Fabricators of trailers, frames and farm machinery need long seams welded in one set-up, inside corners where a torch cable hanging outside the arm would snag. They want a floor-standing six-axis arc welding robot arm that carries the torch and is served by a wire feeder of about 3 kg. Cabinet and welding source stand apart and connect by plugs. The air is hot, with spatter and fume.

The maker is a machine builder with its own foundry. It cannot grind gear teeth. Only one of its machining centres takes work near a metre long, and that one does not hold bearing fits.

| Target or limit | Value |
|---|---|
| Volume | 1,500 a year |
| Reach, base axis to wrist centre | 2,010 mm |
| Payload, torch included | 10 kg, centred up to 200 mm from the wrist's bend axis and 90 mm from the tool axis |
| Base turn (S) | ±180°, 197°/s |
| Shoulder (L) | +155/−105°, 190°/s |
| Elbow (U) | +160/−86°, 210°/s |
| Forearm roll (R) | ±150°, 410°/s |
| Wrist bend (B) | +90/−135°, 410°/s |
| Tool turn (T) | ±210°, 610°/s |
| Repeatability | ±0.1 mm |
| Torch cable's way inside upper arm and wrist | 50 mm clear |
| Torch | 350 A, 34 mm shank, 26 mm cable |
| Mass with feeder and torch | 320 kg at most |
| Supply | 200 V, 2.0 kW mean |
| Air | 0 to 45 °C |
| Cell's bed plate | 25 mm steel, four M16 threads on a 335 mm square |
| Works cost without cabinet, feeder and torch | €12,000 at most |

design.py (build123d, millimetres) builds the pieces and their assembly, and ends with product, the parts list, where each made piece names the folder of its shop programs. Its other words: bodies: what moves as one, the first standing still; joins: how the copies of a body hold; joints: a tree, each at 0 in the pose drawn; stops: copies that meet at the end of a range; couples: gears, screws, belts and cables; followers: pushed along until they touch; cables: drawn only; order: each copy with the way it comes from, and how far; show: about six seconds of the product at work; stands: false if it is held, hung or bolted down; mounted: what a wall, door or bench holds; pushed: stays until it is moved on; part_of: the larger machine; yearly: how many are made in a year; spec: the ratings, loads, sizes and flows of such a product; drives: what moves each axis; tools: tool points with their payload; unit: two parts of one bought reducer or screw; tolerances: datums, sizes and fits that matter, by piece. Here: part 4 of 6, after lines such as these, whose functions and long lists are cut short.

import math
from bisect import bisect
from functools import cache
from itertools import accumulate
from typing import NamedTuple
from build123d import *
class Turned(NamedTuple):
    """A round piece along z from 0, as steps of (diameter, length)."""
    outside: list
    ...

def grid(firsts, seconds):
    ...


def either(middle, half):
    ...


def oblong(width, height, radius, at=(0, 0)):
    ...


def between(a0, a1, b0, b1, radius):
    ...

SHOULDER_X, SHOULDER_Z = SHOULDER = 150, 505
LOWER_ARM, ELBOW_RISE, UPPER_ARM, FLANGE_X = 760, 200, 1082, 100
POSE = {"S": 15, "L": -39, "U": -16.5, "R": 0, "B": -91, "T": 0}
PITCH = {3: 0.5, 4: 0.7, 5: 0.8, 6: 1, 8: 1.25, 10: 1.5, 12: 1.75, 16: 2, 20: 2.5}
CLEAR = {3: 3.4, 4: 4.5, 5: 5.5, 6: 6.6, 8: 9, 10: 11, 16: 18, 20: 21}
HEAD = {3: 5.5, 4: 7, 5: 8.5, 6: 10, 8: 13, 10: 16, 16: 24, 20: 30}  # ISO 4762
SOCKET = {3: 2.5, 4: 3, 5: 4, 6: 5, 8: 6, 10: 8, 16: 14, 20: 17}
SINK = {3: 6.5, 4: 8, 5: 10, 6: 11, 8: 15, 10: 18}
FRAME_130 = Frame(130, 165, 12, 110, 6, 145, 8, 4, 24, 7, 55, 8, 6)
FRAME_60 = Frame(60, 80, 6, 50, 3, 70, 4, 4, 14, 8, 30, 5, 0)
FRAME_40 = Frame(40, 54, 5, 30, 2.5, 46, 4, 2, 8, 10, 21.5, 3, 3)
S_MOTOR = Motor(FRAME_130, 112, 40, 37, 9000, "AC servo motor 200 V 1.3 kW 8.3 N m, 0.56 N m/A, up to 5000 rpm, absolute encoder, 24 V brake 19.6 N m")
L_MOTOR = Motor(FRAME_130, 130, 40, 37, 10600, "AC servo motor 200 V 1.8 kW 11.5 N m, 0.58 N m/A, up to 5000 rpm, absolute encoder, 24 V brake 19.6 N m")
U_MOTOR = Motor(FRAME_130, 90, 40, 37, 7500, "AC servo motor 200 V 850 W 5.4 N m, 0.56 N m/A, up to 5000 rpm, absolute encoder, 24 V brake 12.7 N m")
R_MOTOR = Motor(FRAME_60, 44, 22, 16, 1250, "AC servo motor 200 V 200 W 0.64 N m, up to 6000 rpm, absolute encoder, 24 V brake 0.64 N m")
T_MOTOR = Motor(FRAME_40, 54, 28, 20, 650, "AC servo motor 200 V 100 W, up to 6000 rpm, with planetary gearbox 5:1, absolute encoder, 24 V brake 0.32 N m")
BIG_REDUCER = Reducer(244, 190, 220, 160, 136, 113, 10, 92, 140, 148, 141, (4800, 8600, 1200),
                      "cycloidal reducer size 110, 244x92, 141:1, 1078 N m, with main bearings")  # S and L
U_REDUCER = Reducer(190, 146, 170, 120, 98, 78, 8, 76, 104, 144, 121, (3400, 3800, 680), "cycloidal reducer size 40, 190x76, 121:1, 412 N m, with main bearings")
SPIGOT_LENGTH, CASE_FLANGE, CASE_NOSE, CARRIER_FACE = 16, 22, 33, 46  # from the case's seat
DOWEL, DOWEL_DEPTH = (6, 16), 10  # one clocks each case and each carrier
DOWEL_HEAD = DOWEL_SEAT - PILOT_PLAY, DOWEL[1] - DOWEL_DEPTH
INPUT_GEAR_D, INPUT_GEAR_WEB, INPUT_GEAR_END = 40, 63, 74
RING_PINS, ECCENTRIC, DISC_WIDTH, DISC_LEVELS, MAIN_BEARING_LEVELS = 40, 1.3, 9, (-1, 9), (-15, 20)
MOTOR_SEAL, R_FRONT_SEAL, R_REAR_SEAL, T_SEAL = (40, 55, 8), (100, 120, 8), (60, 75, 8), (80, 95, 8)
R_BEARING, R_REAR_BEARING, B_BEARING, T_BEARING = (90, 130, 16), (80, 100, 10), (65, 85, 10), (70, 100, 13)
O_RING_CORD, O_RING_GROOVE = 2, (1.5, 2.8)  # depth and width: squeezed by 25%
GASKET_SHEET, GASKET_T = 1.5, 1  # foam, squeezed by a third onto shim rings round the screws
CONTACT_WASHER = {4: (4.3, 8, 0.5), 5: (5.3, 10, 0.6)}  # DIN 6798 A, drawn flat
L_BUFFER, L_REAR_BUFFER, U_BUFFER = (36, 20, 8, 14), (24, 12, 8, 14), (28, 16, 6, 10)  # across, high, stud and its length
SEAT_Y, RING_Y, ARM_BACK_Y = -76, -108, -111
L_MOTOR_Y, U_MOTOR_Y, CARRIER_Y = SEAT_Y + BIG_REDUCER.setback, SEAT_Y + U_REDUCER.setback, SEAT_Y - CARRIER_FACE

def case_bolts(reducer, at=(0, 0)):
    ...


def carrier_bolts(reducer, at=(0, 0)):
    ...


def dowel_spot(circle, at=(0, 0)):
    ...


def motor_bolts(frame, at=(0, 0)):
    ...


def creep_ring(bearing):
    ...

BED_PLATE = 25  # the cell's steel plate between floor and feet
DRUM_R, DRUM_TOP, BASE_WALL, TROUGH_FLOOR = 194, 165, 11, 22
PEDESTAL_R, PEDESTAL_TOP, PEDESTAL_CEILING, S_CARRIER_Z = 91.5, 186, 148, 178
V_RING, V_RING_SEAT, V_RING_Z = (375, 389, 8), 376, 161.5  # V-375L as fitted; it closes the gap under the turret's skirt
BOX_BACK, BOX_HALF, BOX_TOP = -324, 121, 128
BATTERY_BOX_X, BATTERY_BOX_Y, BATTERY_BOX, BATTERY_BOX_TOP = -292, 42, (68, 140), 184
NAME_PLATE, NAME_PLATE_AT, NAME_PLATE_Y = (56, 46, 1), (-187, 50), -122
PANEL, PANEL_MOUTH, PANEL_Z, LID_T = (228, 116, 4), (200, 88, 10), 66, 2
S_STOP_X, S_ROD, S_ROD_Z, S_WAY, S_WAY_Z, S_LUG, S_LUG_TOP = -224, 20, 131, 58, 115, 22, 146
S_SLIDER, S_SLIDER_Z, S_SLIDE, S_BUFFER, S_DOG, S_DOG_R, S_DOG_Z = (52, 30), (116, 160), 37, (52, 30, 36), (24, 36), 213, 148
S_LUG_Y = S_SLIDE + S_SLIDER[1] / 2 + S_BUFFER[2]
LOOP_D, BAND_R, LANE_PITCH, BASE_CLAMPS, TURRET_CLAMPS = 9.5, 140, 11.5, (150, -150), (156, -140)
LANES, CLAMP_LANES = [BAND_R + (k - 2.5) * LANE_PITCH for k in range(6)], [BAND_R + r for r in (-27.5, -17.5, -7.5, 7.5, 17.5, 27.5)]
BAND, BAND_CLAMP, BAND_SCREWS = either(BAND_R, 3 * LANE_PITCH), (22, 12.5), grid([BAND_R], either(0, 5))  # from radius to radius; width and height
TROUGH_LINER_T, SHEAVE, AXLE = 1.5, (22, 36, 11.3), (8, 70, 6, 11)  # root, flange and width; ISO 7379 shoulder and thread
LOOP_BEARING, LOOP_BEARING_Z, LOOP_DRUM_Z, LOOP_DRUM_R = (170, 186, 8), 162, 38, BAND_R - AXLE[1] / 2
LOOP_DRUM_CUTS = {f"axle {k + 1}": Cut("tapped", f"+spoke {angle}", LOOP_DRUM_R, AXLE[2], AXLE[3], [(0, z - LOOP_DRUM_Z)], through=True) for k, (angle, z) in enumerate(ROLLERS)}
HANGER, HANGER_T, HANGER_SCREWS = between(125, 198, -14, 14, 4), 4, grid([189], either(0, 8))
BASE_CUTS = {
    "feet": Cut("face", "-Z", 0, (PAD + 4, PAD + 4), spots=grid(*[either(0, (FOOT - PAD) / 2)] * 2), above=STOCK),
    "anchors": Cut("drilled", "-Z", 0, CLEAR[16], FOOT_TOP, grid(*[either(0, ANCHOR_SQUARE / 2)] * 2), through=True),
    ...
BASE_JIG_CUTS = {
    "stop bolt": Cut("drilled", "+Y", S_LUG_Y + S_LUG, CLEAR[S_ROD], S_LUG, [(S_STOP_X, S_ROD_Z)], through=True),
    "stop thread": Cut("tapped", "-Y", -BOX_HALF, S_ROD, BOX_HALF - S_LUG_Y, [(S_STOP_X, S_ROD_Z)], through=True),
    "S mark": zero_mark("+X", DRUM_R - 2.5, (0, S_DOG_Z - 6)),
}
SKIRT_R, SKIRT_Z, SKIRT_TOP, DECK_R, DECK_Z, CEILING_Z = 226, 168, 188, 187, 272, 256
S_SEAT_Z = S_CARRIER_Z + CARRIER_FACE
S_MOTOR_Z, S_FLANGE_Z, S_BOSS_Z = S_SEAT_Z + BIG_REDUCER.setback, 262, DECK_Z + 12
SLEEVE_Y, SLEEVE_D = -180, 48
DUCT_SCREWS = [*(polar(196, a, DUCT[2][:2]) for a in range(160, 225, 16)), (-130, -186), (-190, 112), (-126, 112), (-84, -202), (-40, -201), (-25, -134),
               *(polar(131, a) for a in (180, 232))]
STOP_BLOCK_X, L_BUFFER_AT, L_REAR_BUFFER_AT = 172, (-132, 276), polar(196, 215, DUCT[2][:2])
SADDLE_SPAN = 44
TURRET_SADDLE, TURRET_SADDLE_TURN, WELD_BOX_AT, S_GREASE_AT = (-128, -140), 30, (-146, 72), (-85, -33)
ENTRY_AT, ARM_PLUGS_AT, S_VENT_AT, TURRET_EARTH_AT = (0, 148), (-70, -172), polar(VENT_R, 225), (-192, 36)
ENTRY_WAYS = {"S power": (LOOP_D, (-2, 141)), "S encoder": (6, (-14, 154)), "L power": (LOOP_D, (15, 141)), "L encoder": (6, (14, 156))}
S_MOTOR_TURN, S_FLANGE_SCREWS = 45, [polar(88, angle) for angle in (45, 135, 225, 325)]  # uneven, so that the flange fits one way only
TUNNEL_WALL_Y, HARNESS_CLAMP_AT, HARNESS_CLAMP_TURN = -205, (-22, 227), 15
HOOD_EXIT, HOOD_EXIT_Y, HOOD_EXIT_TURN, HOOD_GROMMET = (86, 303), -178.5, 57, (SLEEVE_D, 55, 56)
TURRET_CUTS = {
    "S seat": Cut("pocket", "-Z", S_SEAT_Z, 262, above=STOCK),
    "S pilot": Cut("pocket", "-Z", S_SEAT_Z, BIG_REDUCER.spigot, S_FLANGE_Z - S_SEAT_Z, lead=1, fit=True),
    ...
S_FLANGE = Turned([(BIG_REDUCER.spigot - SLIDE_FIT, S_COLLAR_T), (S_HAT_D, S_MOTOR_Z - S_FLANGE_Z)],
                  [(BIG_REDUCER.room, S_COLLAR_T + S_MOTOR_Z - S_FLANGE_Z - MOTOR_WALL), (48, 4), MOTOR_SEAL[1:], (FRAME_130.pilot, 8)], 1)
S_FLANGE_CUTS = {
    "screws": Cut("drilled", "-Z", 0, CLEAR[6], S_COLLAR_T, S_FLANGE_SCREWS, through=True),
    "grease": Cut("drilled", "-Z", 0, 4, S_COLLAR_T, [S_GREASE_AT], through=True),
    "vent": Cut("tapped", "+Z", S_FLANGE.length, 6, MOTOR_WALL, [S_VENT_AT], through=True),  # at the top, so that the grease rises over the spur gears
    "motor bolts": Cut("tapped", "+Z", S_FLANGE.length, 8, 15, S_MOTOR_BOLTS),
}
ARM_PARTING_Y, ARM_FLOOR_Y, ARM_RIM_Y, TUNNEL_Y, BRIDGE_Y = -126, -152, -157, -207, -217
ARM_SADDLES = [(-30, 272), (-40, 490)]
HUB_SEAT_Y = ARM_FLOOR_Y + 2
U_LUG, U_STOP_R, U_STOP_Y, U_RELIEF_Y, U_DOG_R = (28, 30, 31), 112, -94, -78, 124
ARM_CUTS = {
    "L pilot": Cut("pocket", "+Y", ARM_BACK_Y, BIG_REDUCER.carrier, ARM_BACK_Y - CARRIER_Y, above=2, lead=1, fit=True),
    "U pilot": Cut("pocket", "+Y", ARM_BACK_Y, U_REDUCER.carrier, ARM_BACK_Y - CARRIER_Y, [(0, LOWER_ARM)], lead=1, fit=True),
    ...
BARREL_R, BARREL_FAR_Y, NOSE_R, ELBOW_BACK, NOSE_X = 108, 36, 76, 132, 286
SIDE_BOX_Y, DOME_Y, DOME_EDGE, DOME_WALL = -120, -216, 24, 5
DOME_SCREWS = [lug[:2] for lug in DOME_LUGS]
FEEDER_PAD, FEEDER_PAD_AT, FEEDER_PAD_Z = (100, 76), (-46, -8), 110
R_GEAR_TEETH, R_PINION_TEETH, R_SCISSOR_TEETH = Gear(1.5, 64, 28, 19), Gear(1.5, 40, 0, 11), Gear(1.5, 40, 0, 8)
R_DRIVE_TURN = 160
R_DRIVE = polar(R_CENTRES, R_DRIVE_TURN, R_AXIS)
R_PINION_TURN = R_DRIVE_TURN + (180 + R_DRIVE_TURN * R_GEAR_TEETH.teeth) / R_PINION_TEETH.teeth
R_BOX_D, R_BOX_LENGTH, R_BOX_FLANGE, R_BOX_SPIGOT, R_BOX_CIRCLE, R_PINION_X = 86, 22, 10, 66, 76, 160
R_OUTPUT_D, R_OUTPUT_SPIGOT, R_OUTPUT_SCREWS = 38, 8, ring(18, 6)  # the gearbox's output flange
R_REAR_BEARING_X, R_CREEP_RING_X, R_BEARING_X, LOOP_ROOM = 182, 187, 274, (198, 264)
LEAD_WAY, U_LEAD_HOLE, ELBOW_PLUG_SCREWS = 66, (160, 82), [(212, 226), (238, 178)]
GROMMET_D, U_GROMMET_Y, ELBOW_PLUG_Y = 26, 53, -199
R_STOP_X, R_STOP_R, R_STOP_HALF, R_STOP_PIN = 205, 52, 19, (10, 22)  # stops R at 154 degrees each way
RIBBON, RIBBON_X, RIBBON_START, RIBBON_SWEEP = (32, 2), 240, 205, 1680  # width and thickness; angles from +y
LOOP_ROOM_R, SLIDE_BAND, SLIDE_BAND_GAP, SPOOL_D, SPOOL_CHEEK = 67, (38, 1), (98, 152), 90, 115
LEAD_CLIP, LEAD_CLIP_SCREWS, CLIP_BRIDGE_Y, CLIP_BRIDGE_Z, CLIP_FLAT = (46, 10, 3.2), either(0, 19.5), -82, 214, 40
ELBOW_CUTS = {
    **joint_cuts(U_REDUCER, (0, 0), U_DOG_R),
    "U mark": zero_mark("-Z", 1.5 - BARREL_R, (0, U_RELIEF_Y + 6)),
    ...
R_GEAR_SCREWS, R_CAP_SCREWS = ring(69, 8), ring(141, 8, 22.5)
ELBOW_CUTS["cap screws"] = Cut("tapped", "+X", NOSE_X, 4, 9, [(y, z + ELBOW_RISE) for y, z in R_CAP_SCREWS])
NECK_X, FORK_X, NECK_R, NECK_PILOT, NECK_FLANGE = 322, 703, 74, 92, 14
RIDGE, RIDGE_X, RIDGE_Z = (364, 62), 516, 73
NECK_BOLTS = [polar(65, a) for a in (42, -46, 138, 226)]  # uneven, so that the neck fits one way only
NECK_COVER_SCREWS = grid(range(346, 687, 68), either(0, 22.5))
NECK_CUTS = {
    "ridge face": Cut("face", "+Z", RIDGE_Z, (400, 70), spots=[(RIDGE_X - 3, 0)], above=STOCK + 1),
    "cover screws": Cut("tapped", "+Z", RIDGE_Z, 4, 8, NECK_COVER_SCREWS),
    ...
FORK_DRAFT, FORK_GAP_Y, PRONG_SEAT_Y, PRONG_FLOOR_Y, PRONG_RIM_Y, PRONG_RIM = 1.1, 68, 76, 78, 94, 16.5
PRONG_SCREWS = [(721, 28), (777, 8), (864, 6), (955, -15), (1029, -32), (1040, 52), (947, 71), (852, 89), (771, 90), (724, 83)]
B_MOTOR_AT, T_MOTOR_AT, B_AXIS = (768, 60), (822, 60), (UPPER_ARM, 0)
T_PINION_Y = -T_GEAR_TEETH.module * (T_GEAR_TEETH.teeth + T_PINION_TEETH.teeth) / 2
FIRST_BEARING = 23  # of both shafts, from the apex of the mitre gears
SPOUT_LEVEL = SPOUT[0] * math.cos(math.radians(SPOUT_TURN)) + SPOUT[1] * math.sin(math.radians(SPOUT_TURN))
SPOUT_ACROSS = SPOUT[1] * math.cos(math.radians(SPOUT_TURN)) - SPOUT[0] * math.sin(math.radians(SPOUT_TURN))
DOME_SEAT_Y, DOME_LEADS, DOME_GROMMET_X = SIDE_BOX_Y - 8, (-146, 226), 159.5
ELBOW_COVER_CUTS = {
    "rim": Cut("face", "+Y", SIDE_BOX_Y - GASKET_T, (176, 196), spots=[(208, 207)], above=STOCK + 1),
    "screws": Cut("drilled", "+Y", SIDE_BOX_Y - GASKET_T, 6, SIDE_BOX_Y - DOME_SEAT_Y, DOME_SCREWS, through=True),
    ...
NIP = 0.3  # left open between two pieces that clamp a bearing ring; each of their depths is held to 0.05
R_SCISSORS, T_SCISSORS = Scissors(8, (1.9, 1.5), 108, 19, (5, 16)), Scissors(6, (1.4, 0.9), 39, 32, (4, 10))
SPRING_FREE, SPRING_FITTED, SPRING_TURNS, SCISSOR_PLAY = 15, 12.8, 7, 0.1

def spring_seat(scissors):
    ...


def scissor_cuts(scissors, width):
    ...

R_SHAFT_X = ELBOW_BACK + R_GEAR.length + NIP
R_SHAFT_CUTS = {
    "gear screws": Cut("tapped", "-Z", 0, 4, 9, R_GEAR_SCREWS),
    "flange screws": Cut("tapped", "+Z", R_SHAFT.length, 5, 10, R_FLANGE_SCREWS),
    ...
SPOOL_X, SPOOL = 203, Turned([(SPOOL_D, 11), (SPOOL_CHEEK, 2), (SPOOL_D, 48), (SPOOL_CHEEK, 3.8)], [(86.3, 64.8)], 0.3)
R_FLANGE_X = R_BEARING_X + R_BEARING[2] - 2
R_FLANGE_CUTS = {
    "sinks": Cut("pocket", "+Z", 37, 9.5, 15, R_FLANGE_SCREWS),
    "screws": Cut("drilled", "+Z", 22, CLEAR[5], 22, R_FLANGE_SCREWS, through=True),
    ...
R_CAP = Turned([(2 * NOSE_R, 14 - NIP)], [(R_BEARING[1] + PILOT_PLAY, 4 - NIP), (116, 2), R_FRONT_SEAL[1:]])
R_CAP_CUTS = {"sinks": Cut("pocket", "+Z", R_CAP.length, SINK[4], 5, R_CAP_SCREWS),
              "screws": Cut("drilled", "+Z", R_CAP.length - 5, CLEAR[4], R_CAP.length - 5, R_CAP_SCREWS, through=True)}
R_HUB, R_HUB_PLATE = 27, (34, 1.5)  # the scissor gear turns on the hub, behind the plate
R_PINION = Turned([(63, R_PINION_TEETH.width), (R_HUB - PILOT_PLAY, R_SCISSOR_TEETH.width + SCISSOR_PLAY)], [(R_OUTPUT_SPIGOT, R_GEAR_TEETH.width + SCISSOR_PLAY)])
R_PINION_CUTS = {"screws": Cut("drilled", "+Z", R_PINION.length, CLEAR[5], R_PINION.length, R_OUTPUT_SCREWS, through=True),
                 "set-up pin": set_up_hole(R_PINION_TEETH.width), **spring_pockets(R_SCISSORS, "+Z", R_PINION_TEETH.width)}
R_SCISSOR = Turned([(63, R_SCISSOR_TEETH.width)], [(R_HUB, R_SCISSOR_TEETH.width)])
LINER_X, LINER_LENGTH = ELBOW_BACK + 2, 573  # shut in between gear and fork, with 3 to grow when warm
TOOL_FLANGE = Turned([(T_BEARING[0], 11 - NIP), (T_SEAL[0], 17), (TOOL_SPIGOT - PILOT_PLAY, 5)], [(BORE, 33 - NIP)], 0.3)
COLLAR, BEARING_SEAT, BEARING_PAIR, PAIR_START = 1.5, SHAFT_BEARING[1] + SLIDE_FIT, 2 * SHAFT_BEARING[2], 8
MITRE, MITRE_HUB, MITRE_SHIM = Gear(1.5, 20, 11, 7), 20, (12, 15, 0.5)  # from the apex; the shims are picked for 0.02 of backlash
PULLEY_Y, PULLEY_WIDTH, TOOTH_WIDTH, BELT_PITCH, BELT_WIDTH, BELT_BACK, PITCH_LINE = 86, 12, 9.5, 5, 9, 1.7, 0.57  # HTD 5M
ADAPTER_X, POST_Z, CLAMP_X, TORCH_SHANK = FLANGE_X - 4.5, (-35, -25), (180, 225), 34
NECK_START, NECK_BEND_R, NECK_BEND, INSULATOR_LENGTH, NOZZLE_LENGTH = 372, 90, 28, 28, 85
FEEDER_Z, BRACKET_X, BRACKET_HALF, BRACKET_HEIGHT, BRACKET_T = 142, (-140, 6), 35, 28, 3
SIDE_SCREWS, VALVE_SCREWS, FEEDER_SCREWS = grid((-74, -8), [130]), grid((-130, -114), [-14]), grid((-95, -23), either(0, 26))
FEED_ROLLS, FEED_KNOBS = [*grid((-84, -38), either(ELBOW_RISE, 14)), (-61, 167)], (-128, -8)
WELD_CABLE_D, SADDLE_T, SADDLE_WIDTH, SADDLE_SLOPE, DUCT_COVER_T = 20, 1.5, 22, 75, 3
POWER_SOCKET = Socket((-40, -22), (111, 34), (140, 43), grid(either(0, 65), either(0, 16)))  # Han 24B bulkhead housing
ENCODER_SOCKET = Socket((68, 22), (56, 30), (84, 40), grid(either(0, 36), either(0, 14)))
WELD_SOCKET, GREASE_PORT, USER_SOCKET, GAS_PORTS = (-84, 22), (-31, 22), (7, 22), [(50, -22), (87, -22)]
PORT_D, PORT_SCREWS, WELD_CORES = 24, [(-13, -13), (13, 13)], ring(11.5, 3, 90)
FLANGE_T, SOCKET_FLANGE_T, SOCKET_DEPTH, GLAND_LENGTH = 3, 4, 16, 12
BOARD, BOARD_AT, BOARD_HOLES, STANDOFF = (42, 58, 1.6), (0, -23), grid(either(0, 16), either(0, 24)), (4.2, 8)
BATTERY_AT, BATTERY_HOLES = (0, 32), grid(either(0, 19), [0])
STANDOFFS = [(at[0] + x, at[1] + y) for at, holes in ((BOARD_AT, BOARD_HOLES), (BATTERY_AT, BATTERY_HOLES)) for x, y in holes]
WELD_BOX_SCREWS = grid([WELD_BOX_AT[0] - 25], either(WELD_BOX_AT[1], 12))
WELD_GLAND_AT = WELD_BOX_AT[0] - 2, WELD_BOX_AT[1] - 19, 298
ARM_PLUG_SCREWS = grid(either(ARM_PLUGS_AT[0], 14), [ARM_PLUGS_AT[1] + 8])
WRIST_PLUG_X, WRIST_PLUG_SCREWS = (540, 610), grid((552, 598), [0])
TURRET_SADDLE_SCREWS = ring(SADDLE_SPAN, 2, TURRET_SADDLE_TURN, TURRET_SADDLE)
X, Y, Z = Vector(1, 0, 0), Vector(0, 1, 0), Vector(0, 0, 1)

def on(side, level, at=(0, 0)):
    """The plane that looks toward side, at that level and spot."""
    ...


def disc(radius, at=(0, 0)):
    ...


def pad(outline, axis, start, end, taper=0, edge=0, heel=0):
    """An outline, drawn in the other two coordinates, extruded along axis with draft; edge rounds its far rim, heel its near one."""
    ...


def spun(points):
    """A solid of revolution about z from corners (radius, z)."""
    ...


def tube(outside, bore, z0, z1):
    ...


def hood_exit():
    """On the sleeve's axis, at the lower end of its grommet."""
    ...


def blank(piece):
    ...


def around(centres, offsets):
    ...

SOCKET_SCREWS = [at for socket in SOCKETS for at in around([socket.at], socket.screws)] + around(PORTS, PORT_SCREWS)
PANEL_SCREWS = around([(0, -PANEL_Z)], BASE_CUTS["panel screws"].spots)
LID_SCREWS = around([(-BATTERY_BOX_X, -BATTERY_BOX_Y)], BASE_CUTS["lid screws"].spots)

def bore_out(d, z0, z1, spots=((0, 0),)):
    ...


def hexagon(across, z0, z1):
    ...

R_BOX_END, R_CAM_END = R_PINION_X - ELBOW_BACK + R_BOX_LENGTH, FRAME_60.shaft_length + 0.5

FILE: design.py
def make_port(bore, cable):
    with BuildPart() as port:
        add(pad(disc(PORT_D / 2), "Z", -SOCKET_DEPTH, 18))
        add(pad(oblong(36, 36, 4), "Z", 0, SOCKET_FLANGE_T))
        add(tube(min(cable + 4, PORT_D), cable, -SOCKET_DEPTH - GLAND_LENGTH, -SOCKET_DEPTH))
        bore_out(bore, 4, 18)
        bore_out(CLEAR[4], 0, SOCKET_FLANGE_T, PORT_SCREWS)
    return port.part


def make_battery():
    with BuildPart() as battery:
        add(pad(oblong(30, 32, 7), "Z", 0, 54, edge=2))
        add(pad(oblong(46, 12, 3), "Z", 0, BOARD[2]))
        bore_out(CLEAR[3], 0, BOARD[2], BATTERY_HOLES)
    return battery.part


def make_cable_entry():
    with BuildPart() as entry:
        add(pad(oblong(56, 34, 4, ENTRY_AT), "Z", 0, 14))
        add(pad(oblong(84, 38, 5, ENTRY_AT), "Z", 0, FLANGE_T))
        bore_out(6, 0, FLANGE_T, TURRET_CUTS["entry screws"].spots)
        for d, at in ENTRY_WAYS.values():
            bore_out(d, 0, 14, [at])
    return entry.part


def make_arm_plug_block():
    with BuildPart() as block:
        add(pad(oblong(46, 40, 4, ARM_PLUGS_AT), "Z", -72, 0))
        bore_out(4, -10, 0, ARM_PLUG_SCREWS)
    return block.part


def make_elbow_plug_block():
    with BuildPart() as block:
        add(pad([(186, 186, 3), (206, 164, 3), (250, 164, 3), (250, 240, 3), (200, 240, 3), (194, 204, -3)], "Y", SIDE_BOX_Y, ELBOW_PLUG_Y))
        for d, floor in ((CLEAR[5], ELBOW_PLUG_Y), (SINK[5], ELBOW_PLUG_Y + 8)):
            add([pad(disc(d / 2, at), "Y", 0, floor) for at in ELBOW_PLUG_SCREWS], mode=Mode.SUBTRACT)
    return block.part


def make_wrist_plug_block():
    with BuildPart() as block:
        add(pad(between(*WRIST_PLUG_X, -13, 13, 3), "Z", -26, 0))
        bore_out(4, -8, 0, WRIST_PLUG_SCREWS)
    return block.part


def make_weld_terminal_box():
    with BuildPart() as box:
        add(pad(oblong(62, 38, 4, (WELD_BOX_AT[0] + 12, WELD_BOX_AT[1])), "Z", 0, 46, edge=3))
        add(pad(oblong(62, 38, 4, WELD_BOX_AT), "Z", 0, FLANGE_T))
        bore_out(CLEAR[4], 0, FLANGE_T, WELD_BOX_SCREWS)
    return box.part


def make_weld_gland():
    with BuildPart() as gland:
        add(hexagon(30, 0, 10))
        add(pad(disc(14), "Z", 10, 18, edge=3))
        bore_out(WELD_CABLE_D, 0, 18)
    return gland.part


def make_feeder_frame():
    with BuildPart() as frame:  # drawn without its gears, springs and wire guides
        add(pad(between(-116, 4, -33, 33, 5), "Z", FEEDER_Z, FEEDER_Z + 8))
        add(pad([(-138, 149, 6), (0, 152, 6), (26, 178, 6), (26, 212, 6), (-122, 218, 6)], "Y", 6, 18, edge=2))
        add(pad(between(-16, 34, 180, 216, 4), "Y", -16, 6, heel=2))
        add(pad(between(-134, -104, 178, 212, 4), "Y", -14, 8, heel=2))
        for x0, x1 in ((-136, -66), (-56, 0)):  # pressure arms
            add(pad(between(x0, x1, 208, 224, 5), "Y", -13, 8, heel=2))
        add([pad(disc(14.5, at), "Y", -7, 6) for at in FEED_ROLLS], mode=Mode.SUBTRACT)
        add([pad(disc(5, at), "Y", -20, 0) for at in FEED_ROLLS], mode=Mode.SUBTRACT)
        bore_out(CLEAR[6], FEEDER_Z, FEEDER_Z + 8, FEEDER_SCREWS)
    return frame.part


def make_feed_roll():
    return blank(Turned([(27, 5), (24, 2), (27, 5), (10, 11)]))


def make_feeder_stud():
    with BuildPart() as stud:
        add(pad(disc(HEAD[5] / 2), "Z", 0, 5, edge=0.5))
        add(hexagon(SOCKET[5], 2, 5), mode=Mode.SUBTRACT)
    return stud.part


def make_feeder_knob():
    return blank(Turned([(8, 14), (13, 6), (16, 24)], edge=1.5))


def make_feeder_inlet():
    return blank(Turned([(20, 12), (12, 5)], [(4, 17)], 1.5))


def make_feeder_motor():
    return blank(Turned([(50, 26), (46, 80)], edge=1.5))


def make_power_block():
    with BuildPart() as block:
        add(pad(between(8, 40, 184, 210, 3), "Y", -16, -42, edge=2))
        add(pad(between(22, 40, 160, 196, 3), "Y", -36, -68, edge=2))
    return block.part


def make_gas_valve():
    with BuildPart() as valve:
        add(pad(between(-143, -106, -34, -4, 3), "Z", FEEDER_PAD_Z, FEEDER_PAD_Z - 22, edge=2))
        add(pad(disc(7, (-122, FEEDER_PAD_Z - 11)), "Y", -30, -46))
        bore_out(4, FEEDER_PAD_Z - 9, FEEDER_PAD_Z, VALVE_SCREWS)
    return valve.part


def make_gas_valve_coil():
    with BuildPart() as coil:
        add(pad(between(-166, -143, 90, 132, 4), "Y", -4, -34, edge=3, heel=3))
    return coil.part


def make_torch_nut():
    with BuildPart() as nut:
        add(hexagon(25, 158, 176))
    return nut.part


def make_torch_cable_end():
    with BuildPart() as sleeve:
        add(pad(disc(15), "Z", 118, 158, heel=2))
    return sleeve.part


def make_shock_sensor():
    with BuildPart() as sensor:
        add(Pos(0, 0, 176) * blank(Turned([(TORCH_SHANK, 50), (48, 56), (36, 6), (44, 9), (36, 4), (44, 9), (36, 8), (44, 27), (34, 27)], edge=1.5)))
        add(pad(between(0, 42, 350, 368, 5), "X", -9, 9, edge=3, heel=3))
        add(pad(between(0, 38, 228, 246, 4), "X", -8, 8, edge=2, heel=2))
    return sensor.part


def make_hose_ferrule():
    with BuildPart() as ferrule:
        add(hexagon(12, 0, 14))
        bore_out(8, 0, 14)
    return ferrule.part


def make_torch_neck():
    with BuildPart() as neck:
        with BuildSketch(Plane.XY.offset(NECK_START)):
            Circle(8.5)
            Circle(3, mode=Mode.SUBTRACT)
        revolve(axis=Axis((0, -NECK_BEND_R, NECK_START), X), revolution_arc=NECK_BEND)
    return neck.part


def make_torch_insulator():
    return blank(Turned([(29, INSULATOR_LENGTH)], [(6, INSULATOR_LENGTH)], 1.5))


def make_gas_nozzle():
    with BuildPart() as nozzle:
        add(spun([(8, 0), (10.5, 0), (10.5, NOZZLE_LENGTH - 14), (9, NOZZLE_LENGTH), (7.5, NOZZLE_LENGTH), (8, NOZZLE_LENGTH - 14)]))
    return nozzle.part


def make_contact_tip():
    return blank(Turned([(12, 42), (8, NOZZLE_LENGTH - 44)], [(1.4, NOZZLE_LENGTH - 2)]))


# ================================================================ where everything is

def square_to(side, level, at=(0, 0), turn=0):
    return on(side, level, at).location * Rot(0, 0, turn)


def point(frame, *at):
    return list((frame * Pos(*at)).position)


def way(frame, *along):
    return list((frame * Pos(*along)).position - frame.position)


BASE = Pos(0, 0, BED_PLATE)
TURRET, LOOP = BASE * Rot(0, 0, POSE["S"]), BASE * Rot(0, 0, POSE["S"] / 2)
LOWER = TURRET * Pos(SHOULDER_X, 0, SHOULDER_Z) * Rot(0, POSE["L"], 0)
ELBOW = LOWER * Pos(0, 0, LOWER_ARM) * Rot(0, -POSE["U"], 0)
R_LINE = ELBOW * Pos(0, 0, ELBOW_RISE)
UPPER = R_LINE * Rot(POSE["R"], 0, 0)
WRIST = UPPER * Pos(UPPER_ARM, 0, 0) * Rot(0, -POSE["B"], 0)
TOOL = WRIST * Rot(POSE["T"], 0, 0)
FRAMES = {"base": BASE, "loop shelf": LOOP, "turret": TURRET, "lower arm": LOWER, "elbow": ELBOW, "upper arm": UPPER, "wrist": WRIST, "tool": TOOL}

# The three main joints: motor, reducer, the bodies of case and carrier, and the places of reducer and motor.
MAIN = {
    "S": (S_MOTOR, BIG_REDUCER, "turret", "base", TURRET * square_to("-Z", S_SEAT_Z), BASE * square_to("-Z", S_SEAT_Z),
          TURRET * square_to("-Z", S_MOTOR_Z, turn=-90 - S_MOTOR_TURN)),
    "L": (L_MOTOR, BIG_REDUCER, "turret", "lower arm", TURRET * square_to("-Y", SEAT_Y, SHOULDER), LOWER * square_to("-Y", SEAT_Y),
          TURRET * square_to("-Y", L_MOTOR_Y, SHOULDER, 180)),
    "U": (U_MOTOR, U_REDUCER, "elbow", "lower arm", ELBOW * square_to("-Y", SEAT_Y), LOWER * square_to("-Y", SEAT_Y, (0, LOWER_ARM)), ELBOW * square_to("-Y", U_MOTOR_Y)),
}
AT_PANEL = BASE * square_to("-X", BOX_BACK - GASKET_T, (0, PANEL_Z))
AT_SOCKETS = AT_PANEL * Pos(0, 0, PANEL[2])
AT_LID = BASE * Pos(BATTERY_BOX_X, BATTERY_BOX_Y, BATTERY_BOX_TOP + GASKET_T)
AT_BOARD, AT_BATTERY = (AT_LID * square_to("-Z", LID_T - STANDOFF[1], at) for at in (BOARD_AT, BATTERY_AT))
AT_DECK = TURRET * Pos(0, 0, DECK_Z)
AT_DUCT_COVER = AT_DECK * Pos(0, 0, GASKET_T)
ON_DUCT_COVER = AT_DUCT_COVER * Pos(0, 0, DUCT_COVER_T)
AT_SADDLES = [ON_DUCT_COVER * square_to("+Z", 0, TURRET_SADDLE, TURRET_SADDLE_TURN), *(LOWER * square_to("-Y", BRIDGE_Y + 1, at) for at in ARM_SADDLES)]
AT_R_DRIVE = ELBOW * square_to("+X", ELBOW_BACK - R_BOX_LENGTH, R_DRIVE, R_DRIVE_TURN - 45)
AT_R_OUTPUT = ELBOW * square_to("+X", ELBOW_BACK - R_BOX_LENGTH, R_DRIVE, R_PINION_TURN)
AT_R_PINION = AT_R_OUTPUT * Pos(0, 0, R_BOX_END)
AT_R_SHAFT, AT_R_FLANGE = UPPER * square_to("+X", R_SHAFT_X), UPPER * square_to("+X", R_FLANGE_X)
AT_B_MOTOR, AT_T_MOTOR = UPPER * square_to("+Y", PRONG_SEAT_Y, B_MOTOR_AT), UPPER * square_to("-Y", -PRONG_SEAT_Y, T_MOTOR_AT)
AT_B_REDUCER = UPPER * square_to("+Y", PRONG_SEAT_Y, B_AXIS)
AT_T_INPUT, AT_T_PINION = WRIST * square_to("-Y", T_PINION_Y, turn=180 / MITRE.teeth), WRIST * square_to("+X", 0, (T_PINION_Y, 0), 180)
AT_PULLEYS = {body: at * Pos(0, 0, FRAME_40.shoulder) for body, at in (("B rotor", AT_B_MOTOR), ("T gearhead", AT_T_MOTOR), ("B input", AT_B_REDUCER))}
AT_T_PULLEY = AT_T_INPUT * square_to("+Z", FIRST_BEARING + BEARING_PAIR + COLLAR, turn=90)
AT_DISCS = {**{body: at * Pos(0, 0, PULLEY_WIDTH) for body, at in AT_PULLEYS.items()}, "R rotor": AT_R_DRIVE * Pos(0, 0, R_CAM_END)}
AT_TOOL_FLANGE, AT_ADAPTER = TOOL * square_to("+X", FLANGE_X - TOOL_FLANGE.length), TOOL * square_to("+X", ADAPTER_X)
AT_TORCH = TOOL * square_to("+X", 0)
AT_INSULATOR = AT_TORCH * Pos(0, -NECK_BEND_R, NECK_START) * Rot(NECK_BEND, 0, 0) * Pos(0, NECK_BEND_R, 0)
AT_NOZZLE = AT_INSULATOR * Pos(0, 0, INSULATOR_LENGTH)

BLUE, BLACK, RUBBER = "#0f5ab9 paint", "black plastic", "black rubber"
CAST, BAR, SHEET, PLATE = "aluminium A356", "aluminium 6061-T6", "steel DC01", "mild steel S235"
STEEL, ALLOY = "steel C45", "alloy steel 42CrMo4"
PIECES, PLACES, BODIES, SCREWS = {}, {}, {body: [] for body in FRAMES}, {}


def place(name, body, *places):
    for at in places:
        PLACES.setdefault(name, []).append(at)
        BODIES.setdefault(body, []).append(f"{name}-{len(PLACES[name])}")


def made(name, material, finish, body, *places):
    PIECES[name] = {"folder": name.lower().replace(" ", "_"), "material": material, "finish": finish}
    place(name, body, *places)


def bought(name, what, finish, body, *places, **more):
    PIECES[name] = {"bought": what, "finish": finish, **more}
    place(name, body, *places)


def screws(name, m, length, body, places, finish="blackened steel", standard="ISO4762"):
    SCREWS[name] = standard, m, length
    bought(name, f"{standard} M{m}x{length}", finish, body, *places)


def earthed_screws(cover, m, length, body, places, *look):
    """A toothed washer under one screw cuts through the paint, and bonds the cover to its casting."""
    bought(f"M{m} contact washer", f"serrated lock washer DIN 6798 A M{m}", "zinc steel", body, places[0], material=SHEET)
    screws(f"{cover} screw", m, length, body, [places[0] * Pos(0, 0, CONTACT_WASHER[m][2]), *places[1:]], *look)


def over(frame, cut, grip=0):
    """Places over the holes of a feature, grip above its level."""
    return [frame * square_to(cut.side, cut.level, at) * Pos(0, 0, grip) for at in cut.spots]


def spread(frame, spots, level, side="+Z"):
    return [frame * square_to(side, level, at) for at in spots]


def threads(m, z0, z1, spots=((0, 0),), male=False):
    return [{"male": male, "d": m, "pitch": PITCH[m], "from": [*at, z0], "to": [*at, z1]} for at in spots]


def end_thread(frame):
    m = frame.end_screw or 3
    return threads(m, frame.shaft_length, frame.shaft_length - 3 * m)


def stud(buffer):
    return threads(buffer[2], 0, -buffer[3], male=True)


def servo(axis, motor, body, at):
    ends = {} if motor is T_MOTOR else {"threads": end_thread(motor.frame)}
    bought(f"{axis} motor stator", motor.name, "black paint", body, at, grams=round(motor.grams * 0.55))
    bought(f"{axis} motor rotor", motor.name, "steel", f"{axis} rotor", at, grams=round(motor.grams * 0.22), **ends)
    bought(f"{axis} brake", motor.name, "black paint", body, at, grams=round(motor.grams * 0.19))
    bought(f"{axis} encoder", motor.name, BLACK, body, at, grams=round(motor.grams * 0.04))


def bearing(name, what, outer_body, inner_body, *places):
    bought(f"{name} outer ring", what, "steel", outer_body, *places, material="bearing steel 100Cr6")
    bought(f"{name} inner ring", what, "steel", inner_body, *places, material="bearing steel 100Cr6")


def oil_seal(name, seal, body, *places):
    bought(name, "radial shaft seal {}x{}x{}".format(*seal), RUBBER, body, *places, material="rubber NBR")


def o_ring(name, bore, body, at):
    bought(name, f"ORING {bore:g}x{O_RING_CORD}", RUBBER, body, at, material="rubber NBR")


def scissor_gear(axis, scissors, body, face, width):
    """The loose gear on a face of its fellow, with the springs and pins in the pockets under it."""
    made(f"{axis} scissor gear", ALLOY, "steel", body, face)
    bought(f"{axis} scissor pin", "ISO2338 {}x{}".format(*scissors.pin), "steel", body, *over(face, scissor_cuts(scissors, width)["pins"], -scissors.pin[1]))
    bought(f"{axis} scissor spring", f"die spring {scissors.spring}x{SPRING_FREE}, free length {SPRING_FREE}, {scissors.rate} N/mm", "blackened steel", body,
           *(face * Rot(0, 0, turn) * square_to("+Y", spring_seat(scissors), (scissors.radius, -scissors.spring / 2 - 0.4)) for turn in range(0, 360, 90)),
           material="spring steel")


def gasket(name, body, m, spots, *faces):
    """A closed-cell gasket, drawn at its free thickness, with the shim rings that stick in its holes."""
    made(f"{name} gasket", "foam", RUBBER, body, *(face * Pos(0, 0, (GASKET_T - GASKET_SHEET) / 2) for face in faces))
    bought(f"{name} shim ring", f"shim ring DIN 988 {m}x{2 * m}x{GASKET_T}", "steel", body, *(at for face in faces for at in spread(face, spots, 0)), material=SHEET)


# Base
made("Base", "ductile iron", BLUE, "base", BASE)
bought("Anchor washer", "ISO7089 M16", "zinc steel", "base", *over(BASE, BASE_CUTS["anchor seats"]))
screws("Anchor bolt", 16, 50, "base", over(BASE, BASE_CUTS["anchor seats"], 3))  # threaded through the cell's bed plate
PIECES["Anchor bolt"]["hosted"] = True
made("Name plate", "aluminium 5052-H32", "aluminium", "base", *over(BASE, BASE_CUTS["plate face"]))
screws("Name plate screw", 3, 6, "base", over(BASE, BASE_CUTS["plate screws"], NAME_PLATE[2]), "zinc steel", "ISO7380")
made("S stop slider", STEEL, "blackened steel", "S stop", BASE * Pos(S_STOP_X, 0, 0))
bought("S stop buffer", "urethane block buffer {}x{}x{}, 92 Shore A".format(*S_BUFFER), BLUE, "base",
       *(BASE * Pos(S_STOP_X, y, S_ROD_Z) for y in either(0, S_LUG_Y - S_BUFFER[2] / 2)), grams=52)
screws("S stop bolt, thread lock", S_ROD, 220, "base", over(BASE, BASE_JIG_CUTS["stop bolt"]), BLUE)
for body, at in (("base", BASE_CUTS["earth screw"]), ("base", BASE_CUTS["cell earth"]), ("turret", TURRET_CUTS["earth screw"])):
    bought("Earth lug", "crimp ring terminal M6, 16 mm2", "brass", body, *over(FRAMES[body], at), material="brass C260")
    screws("Earth screw", 6, 10, body, over(FRAMES[body], at, 1), "zinc steel")
bought("Hose grommet", "oval rubber grommet 24x20x8, for a hose of 8", "black rubber", "base", BASE, material="rubber NBR")
bought("Drain fitting", "compression fitting M10 to 8 mm hose", "brass", "base", *over(BASE, BASE_CUTS["drain seat"]), grams=22, threads=threads(10, 0, -10, male=True))
made("Trough liner", "acetal (POM)", BLACK, "base", BASE * Pos(0, 0, TROUGH_FLOOR))
bought("Skirt seal", "V-ring seal V-375L", RUBBER, "base", BASE * Pos(0, 0, V_RING_Z), material="rubber NBR")
AT_LOOP_DRUM = LOOP * Pos(0, 0, LOOP_DRUM_Z)
AT_AXLES = [at for cut in LOOP_DRUM_CUTS.values() for at in over(AT_LOOP_DRUM, cut)]
made("Loop drum", BAR, "aluminium", "loop shelf", AT_LOOP_DRUM)
bearing("Loop bearing", "sealed thin-section four-point ball bearing {}x{}x{}".format(*LOOP_BEARING), "loop shelf", "base", LOOP * Pos(0, 0, LOOP_BEARING_Z))
bought("Roller axle, thread lock", "shoulder screw ISO 7379 {}x{}, M{}".format(*AXLE), "steel", "loop shelf", *AT_AXLES, material=ALLOY, threads=threads(AXLE[2], 0, -AXLE[3], male=True))
bought("Cable sheave", "acetal sheave 36x8 for line of 10", "white plastic", "loop shelf", *(at * Pos(0, 0, lane - LOOP_DRUM_R) for at in AT_AXLES for lane in LANES),
       material="acetal (POM)")  # they turn in use; drawn at rest
AT_HANGERS = [TURRET * square_to("+Z", SKIRT_TOP, turn=angle) for angle in TURRET_CLAMPS]
for body, places in (("base", [BASE * square_to("+Z", TROUGH_FLOOR + TROUGH_LINER_T, turn=angle) for angle in BASE_CLAMPS]),
                     ("turret", [at * square_to("-Z", 0) for at in AT_HANGERS])):
    bought("Band clamp", "split six-way cable clamp 9.5, rubber lined", BLACK, body, *places, grams=14)
    screws("Band clamp screw, thread lock", 4, 20, body, [spot for at in places for spot in spread(at, BAND_SCREWS, BAND_CLAMP[1])], standard="ISO10642")
made("Connector plate", PLATE, BLUE, "base", AT_PANEL)
gasket("Panel", "base", 5, PANEL_SCREWS, AT_PANEL * Pos(0, 0, -GASKET_T))
earthed_screws("Connector plate", 5, 12, "base", spread(AT_SOCKETS, PANEL_SCREWS, 0))
bought("Encoder socket", "keyed rectangular panel connector, 40 poles 5 A", "grey paint", "base", AT_SOCKETS * Pos(*ENCODER_SOCKET.at), grams=160)
bought("Power socket", "keyed modular panel connector size 24B, 400 V: 6 poles 70 A, 3 poles 40 A, 24 poles 10 A and earth", "grey paint", "base",
       AT_SOCKETS * Pos(*POWER_SOCKET.at), grams=380)
bought("User socket", "keyed round panel connector, 14 poles 5 A, with cable gland", "zinc steel", "base", AT_SOCKETS * Pos(*USER_SOCKET), grams=45)
bought("Welding socket", "insulated welding current panel socket 350 A, with cable gland", BLACK, "base", AT_SOCKETS * Pos(*WELD_SOCKET), grams=110)
bought("Gas port", "flanged bulkhead union Rc 3/8 to 9.5 mm hose", "brass", "base", *spread(AT_SOCKETS, GAS_PORTS, 0), grams=90)
bought("Grease port", "flanged bulkhead union Rc 1/8 to 8 mm hose, with screw plug", "brass", "base", AT_SOCKETS * Pos(*GREASE_PORT), grams=95)
screws("Socket screw", 4, 8, "base", spread(AT_SOCKETS, SOCKET_SCREWS, SOCKET_FLANGE_T))
made("Battery lid", SHEET, BLUE, "base", AT_LID)
gasket("Lid", "base", 4, LID_SCREWS, AT_LID * Pos(0, 0, -GASKET_T))
screws("Battery lid screw", 4, 10, "base", spread(AT_LID, LID_SCREWS, LID_T), BLUE)
bought("Standoff", "STANDOFF M3x8", "zinc steel", "base", *spread(AT_LID, STANDOFFS, LID_T, "-Z"))
made("Battery board", "FR4", "green plastic", "base", AT_BOARD)
bought("Encoder battery", "primary lithium battery pack 3.6 V 8 Ah in a flanged hard case, with leads and plug", BLACK, "base", AT_BATTERY, grams=85)
screws("Board screw", 3, 6, "base", spread(AT_LID, STANDOFFS, LID_T - STANDOFF[1] - BOARD[2], "-Z"), "zinc steel", "ISO7380")

# Turret
made("Turret", "ductile iron", BLUE, "turret", TURRET)
AT_S_FLANGE = TURRET * Pos(0, 0, S_MOTOR_Z - S_FLANGE.length)
made("S motor flange", "ductile iron", "blackened steel", "turret", AT_S_FLANGE)
screws("S flange screw", 6, 25, "turret", over(AT_S_FLANGE, S_FLANGE_CUTS["screws"]))
made("Duct cover", SHEET, BLUE, "turret", AT_DUCT_COVER)
gasket("Duct", "turret", 5, DUCT_SCREWS, AT_DECK)
earthed_screws("Duct cover", 5, 12, "turret", spread(ON_DUCT_COVER, DUCT_SCREWS, 0), BLUE)
made("Band hanger", PLATE, "zinc steel", "turret", *AT_HANGERS)
screws("Hanger screw, thread lock", 5, 12, "turret", over(TURRET, TURRET_CUTS["hanger screws"], HANGER_T))
bought("Cable entry", "split cable entry plate with four clamping grommets and its seal", BLACK, "turret", AT_DECK, grams=45)
screws("Cable entry screw", 5, 10, "turret", over(TURRET, TURRET_CUTS["entry screws"], FLANGE_T))
bought("Arm plug block", "harness connector block, keyed plugs 400 V 20 A, signal and gas", BLACK, "turret", AT_DUCT_COVER, grams=160, threads=threads(4, 0, -10, ARM_PLUG_SCREWS))
screws("Arm plug screw", 4, 10, "turret", spread(ON_DUCT_COVER, ARM_PLUG_SCREWS, 0), BLUE)

WELD_BOX = "insulated feed-through terminal box 350 A, with cable gland"
bought("Weld terminal box", WELD_BOX, BLUE, "turret", ON_DUCT_COVER, grams=240)
bought("Weld gland", WELD_BOX, BLACK, "turret", TURRET * square_to("-Y", WELD_GLAND_AT[1], WELD_GLAND_AT[::2]), grams=20)
screws("Terminal box screw", 4, 10, "turret", spread(ON_DUCT_COVER, WELD_BOX_SCREWS, FLANGE_T), BLUE)
made("Cable saddle", SHEET, "zinc steel", "turret", AT_SADDLES[0])
screws("Turret saddle screw", 6, 10, "turret", spread(ON_DUCT_COVER, TURRET_SADDLE_SCREWS, SADDLE_T))
bought("Saddle nut", "CLINCH M6", "zinc steel", "turret", *spread(AT_DUCT_COVER, TURRET_SADDLE_SCREWS, 0, "-Z"))
bought("Terminal box nut", "CLINCH M4", "zinc steel", "turret", *spread(AT_DUCT_COVER, WELD_BOX_SCREWS, 0, "-Z"))
made("Zero tag", "aluminium 5052-H32", "aluminium", "turret", *over(TURRET, TURRET_CUTS["tag seat"]))
screws("Tag screw", 4, 6, "turret", over(TURRET, TURRET_CUTS["tag screw"], NAME_PLATE[2]), "zinc steel", "ISO7380")
screws("Spare hole screw", 4, 5, "turret", over(TURRET, TURRET_CUTS["spare seats"]), BLUE, "ISO7380")
bought("L stop buffer", "urethane stop buffer 36x20 with M8 stud", BLUE, "turret", *over(TURRET, TURRET_CUTS["buffer"]), grams=42, threads=stud(L_BUFFER))
bought("L rear buffer", "urethane stop buffer 24x12 with M8 stud", BLUE, "turret", *spread(ON_DUCT_COVER, [L_REAR_BUFFER_AT], 0), grams=20, threads=stud(L_REAR_BUFFER))
bought("Buffer shim ring", "shim ring DIN 988 8x14x1", "steel", "turret", *over(TURRET, TURRET_CUTS["rear buffer"]), material=SHEET)
bought("S grease plug", "flanged screw plug M8", "zinc steel", "turret", *over(TURRET, TURRET_CUTS["S grease"]), grams=18, threads=threads(8, 0, -8, male=True))
bought("Vent plug", "screw plug M6", "zinc steel", "turret", *over(AT_S_FLANGE, S_FLANGE_CUTS["vent"]), *over(TURRET, TURRET_CUTS["vent"]),
       grams=3, threads=threads(6, 0, -6, male=True))
bought("Grease plug", "screw plug DIN 908 M8", "zinc steel", "lower arm", *over(LOWER, ARM_CUTS["L grease"], NAME_PLATE[2]), *over(LOWER, ARM_CUTS["U grease"]),
       grams=9, threads=threads(8, 0, -8, male=True))

# S, L and U drives. Discs and crankshafts are drawn fast to the carrier, and input and spur gears without their teeth
for axis, (motor, reducer, housing, link, at_case, at_carrier, at_motor) in MAIN.items():
    servo(axis, motor, housing, at_motor)
    bought(f"{axis} reducer case", reducer.name, BLUE, housing, at_case, grams=reducer.grams[0])
    bought(f"{axis} reducer carrier", reducer.name, "steel", link, at_carrier, grams=reducer.grams[1],
           threads=threads(reducer.screw, CARRIER_FACE, CARRIER_FACE - 20, carrier_bolts(reducer)))
    bought(f"{axis} cycloid disc", reducer.name, "steel", link, *(at_carrier * square_to("+Z", z, turn=180 * k) for k, z in enumerate(DISC_LEVELS)), grams=reducer.grams[2])
    bought(f"{axis} main bearing", reducer.name, "chrome", housing, *(at_case * Pos(0, 0, z) for z in MAIN_BEARING_LEVELS), material="bearing steel 100Cr6")
    bought(f"{axis} input gear", reducer.name, "steel", f"{axis} rotor", at_motor, grams=460)
    screws(f"{axis} input gear screw, thread lock", 6, 20, f"{axis} rotor", [at_motor * Pos(0, 0, INPUT_GEAR_WEB)])
    screws(f"{axis} case bolt", reducer.screw, 40, housing, spread(at_case, case_bolts(reducer), CASE_FLANGE), BLUE)
    screws(f"{axis} motor bolt", 8, 25, housing, spread(at_motor, motor_bolts(FRAME_130), -FRAME_130.plate, "-Z"))
    oil_seal(f"{axis} oil seal", MOTOR_SEAL, housing, at_motor * Pos(0, 0, 8))
    o_ring(f"{axis} case O-ring", reducer.case_ring, housing, at_case * Pos(0, 0, -8))
    o_ring(f"{axis} carrier O-ring", reducer.face_ring, link, at_carrier * Pos(0, 0, CARRIER_FACE - O_RING_GROOVE[0] + O_RING_CORD / 2))
    bought(f"{axis} dowel", "shouldered diamond locating pin, head {:g}x{}, shank {}x{}, hardened".format(*DOWEL_HEAD, DOWEL[0], DOWEL_DEPTH), "steel", housing,
           *spread(at_case, dowel_spot(reducer.case_circle), -DOWEL_DEPTH))
    place(f"{axis} dowel", link, *spread(at_carrier, dowel_spot(reducer.carrier_circle), CARRIER_FACE + DOWEL_DEPTH, "-Z"))
screws("S carrier bolt", 10, 45, "base", spread(BASE, carrier_bolts(BIG_REDUCER), PEDESTAL_CEILING, "-Z"))

# Lower arm
made("Lower arm", "ductile iron", BLUE, "lower arm", LOWER)
screws("L carrier bolt", 10, 45, "lower arm", spread(LOWER, ARM_CUTS["L bolts"].spots, HUB_SEAT_Y, "-Y"), BLUE)
screws("U carrier bolt", 8, 35, "lower arm", spread(LOWER, ARM_CUTS["U bolts"].spots, ARM_CUTS["U hub seat"].level, "-Y"), BLUE)
screws("Sling hole screw", 8, 10, "lower arm", over(LOWER, ARM_CUTS["sling holes"]), BLUE)
made("Grease tag", "aluminium 5052-H32", "aluminium", "lower arm", *over(LOWER, ARM_CUTS["L grease"]))
bought("Core plug", "cup plug DIN 443 55", BLUE, "lower arm", *over(LOWER, ARM_CUTS["core plugs"]), material=SHEET)
place("Cable saddle", "lower arm", *AT_SADDLES[1:])
screws("Arm saddle screw", 6, 20, "lower arm", over(LOWER, ARM_CUTS["saddle screws"], SADDLE_T))
bought("Harness clamp", "hinged conduit clamp 48 with M6 inserts", BLACK, "lower arm", *(LOWER * Pos(x, 0, z) for x, z in ARM_SADDLES), grams=45,
       threads=[{"male": False, "d": 6, "pitch": PITCH[6], "from": [x, TUNNEL_Y, 0], "to": [x, TUNNEL_Y + 11, 0]} for x in either(0, SADDLE_SPAN / 2)])
AT_TUNNEL_CLAMP = TURRET * Pos(HARNESS_CLAMP_AT[0], TUNNEL_WALL_Y - TUNNEL_Y, HARNESS_CLAMP_AT[1]) * Rot(0, 90 - HARNESS_CLAMP_TURN, 0)
place("Harness clamp", "turret", AT_TUNNEL_CLAMP)
screws("Harness clamp screw, thread lock", 6, 16, "turret", over(TURRET, TURRET_CUTS["clamp screws"]), BLUE, "ISO7380")
bought("Hood grommet", "slit rubber cable sleeve {}x{}x{}".format(*HOOD_GROMMET), "#c8c8c8 rubber", "turret", TURRET * hood_exit(), material="rubber NBR")
bought("U stop buffer", "urethane stop buffer 28x16 with M6 stud", BLUE, "lower arm", *over(LOWER, ARM_CUTS["buffers"]), *spread(LOWER, ARM_CUTS["buffers"].spots, -U_LUG[0] / 2, "-X"),
       grams=20, threads=stud(U_BUFFER))

# Elbow and R drive
made("Elbow housing", CAST, BLUE, "elbow", ELBOW)
made("Elbow cover", CAST, BLUE, "elbow", ELBOW)
gasket("Elbow", "elbow", 5, DOME_SCREWS, ELBOW * square_to("-Y", SIDE_BOX_Y))
screws("Elbow cover screw", 5, 16, "elbow", spread(ELBOW, DOME_SCREWS, DOME_SEAT_Y, "-Y"), BLUE)
bought("Elbow plug block", "elbow connector block, keyed plugs 400 V 20 A, signal and gas", "white plastic", "elbow", ELBOW, grams=260)
screws("Elbow plug screw", 5, 16, "elbow", over(ELBOW, ELBOW_COVER_CUTS["plug screws"], 8))
bought("U lead grommet", "slit two-way grommet for a hole of 26", RUBBER, "elbow", ELBOW * square_to("-Y", U_GROMMET_Y + 2, U_LEAD_HOLE), material="rubber NBR")
bought("Cover grommet", "slit four-way grommet for a hole of 26", RUBBER, "elbow", ELBOW * square_to("+X", DOME_GROMMET_X - 2, DOME_LEADS), material="rubber NBR")
bought("Sleeve grommet", "rubber cable sleeve 48x51x22", "grey rubber", "elbow", ELBOW * square_to("+spout", SPOUT_LEVEL - 22, (SLEEVE_Y, SPOUT_ACROSS)), material="rubber NBR")
bought("Small grease plug", "screw plug M6", BLUE, "elbow", *over(ELBOW, ELBOW_CUTS["vent"]), *over(ELBOW, ELBOW_CUTS["R grease"]), grams=3, threads=threads(6, 0, -6, male=True))
place("Grease plug", "elbow", *spread(ELBOW, ELBOW_CUTS["set-up hole"].spots, LOOP_ROOM[0], "+X"))
servo("R", R_MOTOR, "elbow", AT_R_DRIVE)
bought("R plug cap", R_MOTOR.name, "zinc steel", "elbow", AT_R_DRIVE * Rot(0, 0, 45) * square_to("+X", FRAME_60.square * 0.475, (0, -34)), grams=4)
R_GEARBOX = "strain wave gearbox size 17, 50:1, high torque, with output bearing"
bought("R gearbox case", R_GEARBOX, BLUE, "elbow", AT_R_DRIVE, grams=520, threads=threads(4, 0, 11, motor_bolts(FRAME_60)))
bought("R flexspline", R_GEARBOX, "steel", "R pinion", AT_R_OUTPUT, grams=190, threads=threads(5, R_BOX_END, R_BOX_END - 11, R_OUTPUT_SCREWS))
bought("R wave generator", R_GEARBOX, "steel", "R rotor", AT_R_DRIVE, grams=90)
screws("R motor screw", 4, 16, "elbow", spread(AT_R_DRIVE, motor_bolts(FRAME_60), -FRAME_60.plate, "-Z"))
screws("R gearbox screw", 4, 20, "elbow", over(ELBOW, ELBOW_CUTS["gearbox screws"], R_BOX_FLANGE))
made("R pinion", ALLOY, "steel", "R pinion", AT_R_PINION)
scissor_gear("R", R_SCISSORS, "R pinion", AT_R_PINION * Pos(0, 0, R_PINION_TEETH.width), R_SCISSOR.length)
made("R hub plate", SHEET, "zinc steel", "R pinion", AT_R_PINION * Pos(0, 0, R_PINION.length))
screws("R pinion screw, thread lock", 5, 30, "R pinion", over(AT_R_PINION, R_PINION_CUTS["screws"], R_HUB_PLATE[1]))
made("R gear", ALLOY, "steel", "upper arm", UPPER * square_to("+X", ELBOW_BACK))
made("R shaft", STEEL, "blackened steel", "upper arm", AT_R_SHAFT)
bought("R stop pin", "ISO2338 {}x{}".format(*R_STOP_PIN), "steel", "upper arm", *over(AT_R_SHAFT, R_SHAFT_CUTS["stop pin"], -9))
made("Lead spool", "acetal (POM)", BLACK, "upper arm", UPPER * square_to("+X", SPOOL_X))
for body, at in (("upper arm", UPPER * square_to("-Y", -CLIP_FLAT, (RIBBON_X, 0))), ("elbow", *over(ELBOW, ELBOW_CUTS["clip seat"]))):
    bought("Lead clip", "cushioned flat cable clamp {}x{}".format(*RIBBON), "zinc steel", body, at, grams=6)
    screws("Lead clip screw, thread lock", 3, 10, body, spread(at, grid(LEAD_CLIP_SCREWS, [0]), LEAD_CLIP[2]), standard="ISO10642")
bought("Slide band", "self-adhesive polyamide slide tape {}x{}".format(*SLIDE_BAND), "white plastic", "elbow", R_LINE * square_to("+X", RIBBON_X, turn=SLIDE_BAND_GAP[1]),
       material="PA6", flexible=True)
screws("R gear screw, thread lock", 4, 30, "upper arm", spread(UPPER, R_GEAR_SCREWS, ELBOW_BACK + R_GEAR_TEETH.start, "-X"))
bearing("R bearing", "sealed crossed roller bearing 90x130x16", "elbow", "upper arm", R_LINE * square_to("+X", R_BEARING_X))
bearing("R rear bearing", "sealed ball bearing 6816 80x100x10", "elbow", "upper arm", R_LINE * square_to("+X", R_REAR_BEARING_X))
o_ring("R bearing O-ring", creep_ring(R_REAR_BEARING), "elbow", R_LINE * square_to("+X", R_CREEP_RING_X))
made("R bearing cap", BAR, BLUE, "elbow", R_LINE * square_to("+X", NOSE_X + NIP))
screws("R cap screw", 4, 16, "elbow", over(ELBOW, ELBOW_CUTS["cap screws"], NIP + R_CAP_CUTS["screws"].depth))
oil_seal("R front seal", R_FRONT_SEAL, "elbow", R_LINE * square_to("-X", NOSE_X + NIP + R_CAP.length))
oil_seal("R rear seal", R_REAR_SEAL, "elbow", R_LINE * square_to("+X", ELBOW_BACK))
made("R flange", STEEL, BLUE, "upper arm", AT_R_FLANGE)
screws("R flange screw", 5, 30, "upper arm", over(AT_R_FLANGE, R_FLANGE_CUTS["screws"]))

# Upper arm
made("Neck", CAST, BLUE, "upper arm", UPPER)
screws("Neck rear bolt", 8, 25, "upper arm", spread(UPPER, NECK_BOLTS, NECK_X + NECK_FLANGE, "+X"), BLUE)
screws("Neck front bolt", 8, 25, "upper arm", spread(UPPER, NECK_BOLTS, FORK_X - NECK_FLANGE, "-X"), BLUE)
made("Neck cover", "aluminium 5052-H32", BLUE, "upper arm", UPPER * Pos(RIDGE_X, 0, RIDGE_Z + GASKET_T))
gasket("Neck", "upper arm", 4, around([(-RIDGE_X, 0)], NECK_COVER_SCREWS), UPPER * Pos(RIDGE_X, 0, RIDGE_Z))
bought("Wrist plug block", "in-line connector block, four keyed plugs 250 V 7 A", "white plastic", "upper arm", UPPER * Pos(0, 0, RIDGE_Z + GASKET_T), grams=45,
       threads=threads(4, 0, -8, WRIST_PLUG_SCREWS))
screws("Wrist plug screw", 4, 8, "upper arm", spread(UPPER, WRIST_PLUG_SCREWS, RIDGE_Z + GASKET_T + LID_T), BLUE, "ISO7380")
earthed_screws("Neck cover", 4, 10, "upper arm", over(UPPER, NECK_CUTS["cover screws"], GASKET_T + LID_T), BLUE, "ISO7380")
made("Bore liner", "acetal (POM)", BLACK, "upper arm", UPPER * square_to("+X", LINER_X))
made("Fork", CAST, BLUE, "upper arm", UPPER)
made("Left fork cover", CAST, BLUE, "upper arm", UPPER)
made("Right fork cover", CAST, BLUE, "upper arm", UPPER)
gasket("Fork", "upper arm", 4, PRONG_SCREWS, *(UPPER * square_to("-Y", y) for y in (PRONG_RIM_Y + GASKET_T, -PRONG_RIM_Y)))
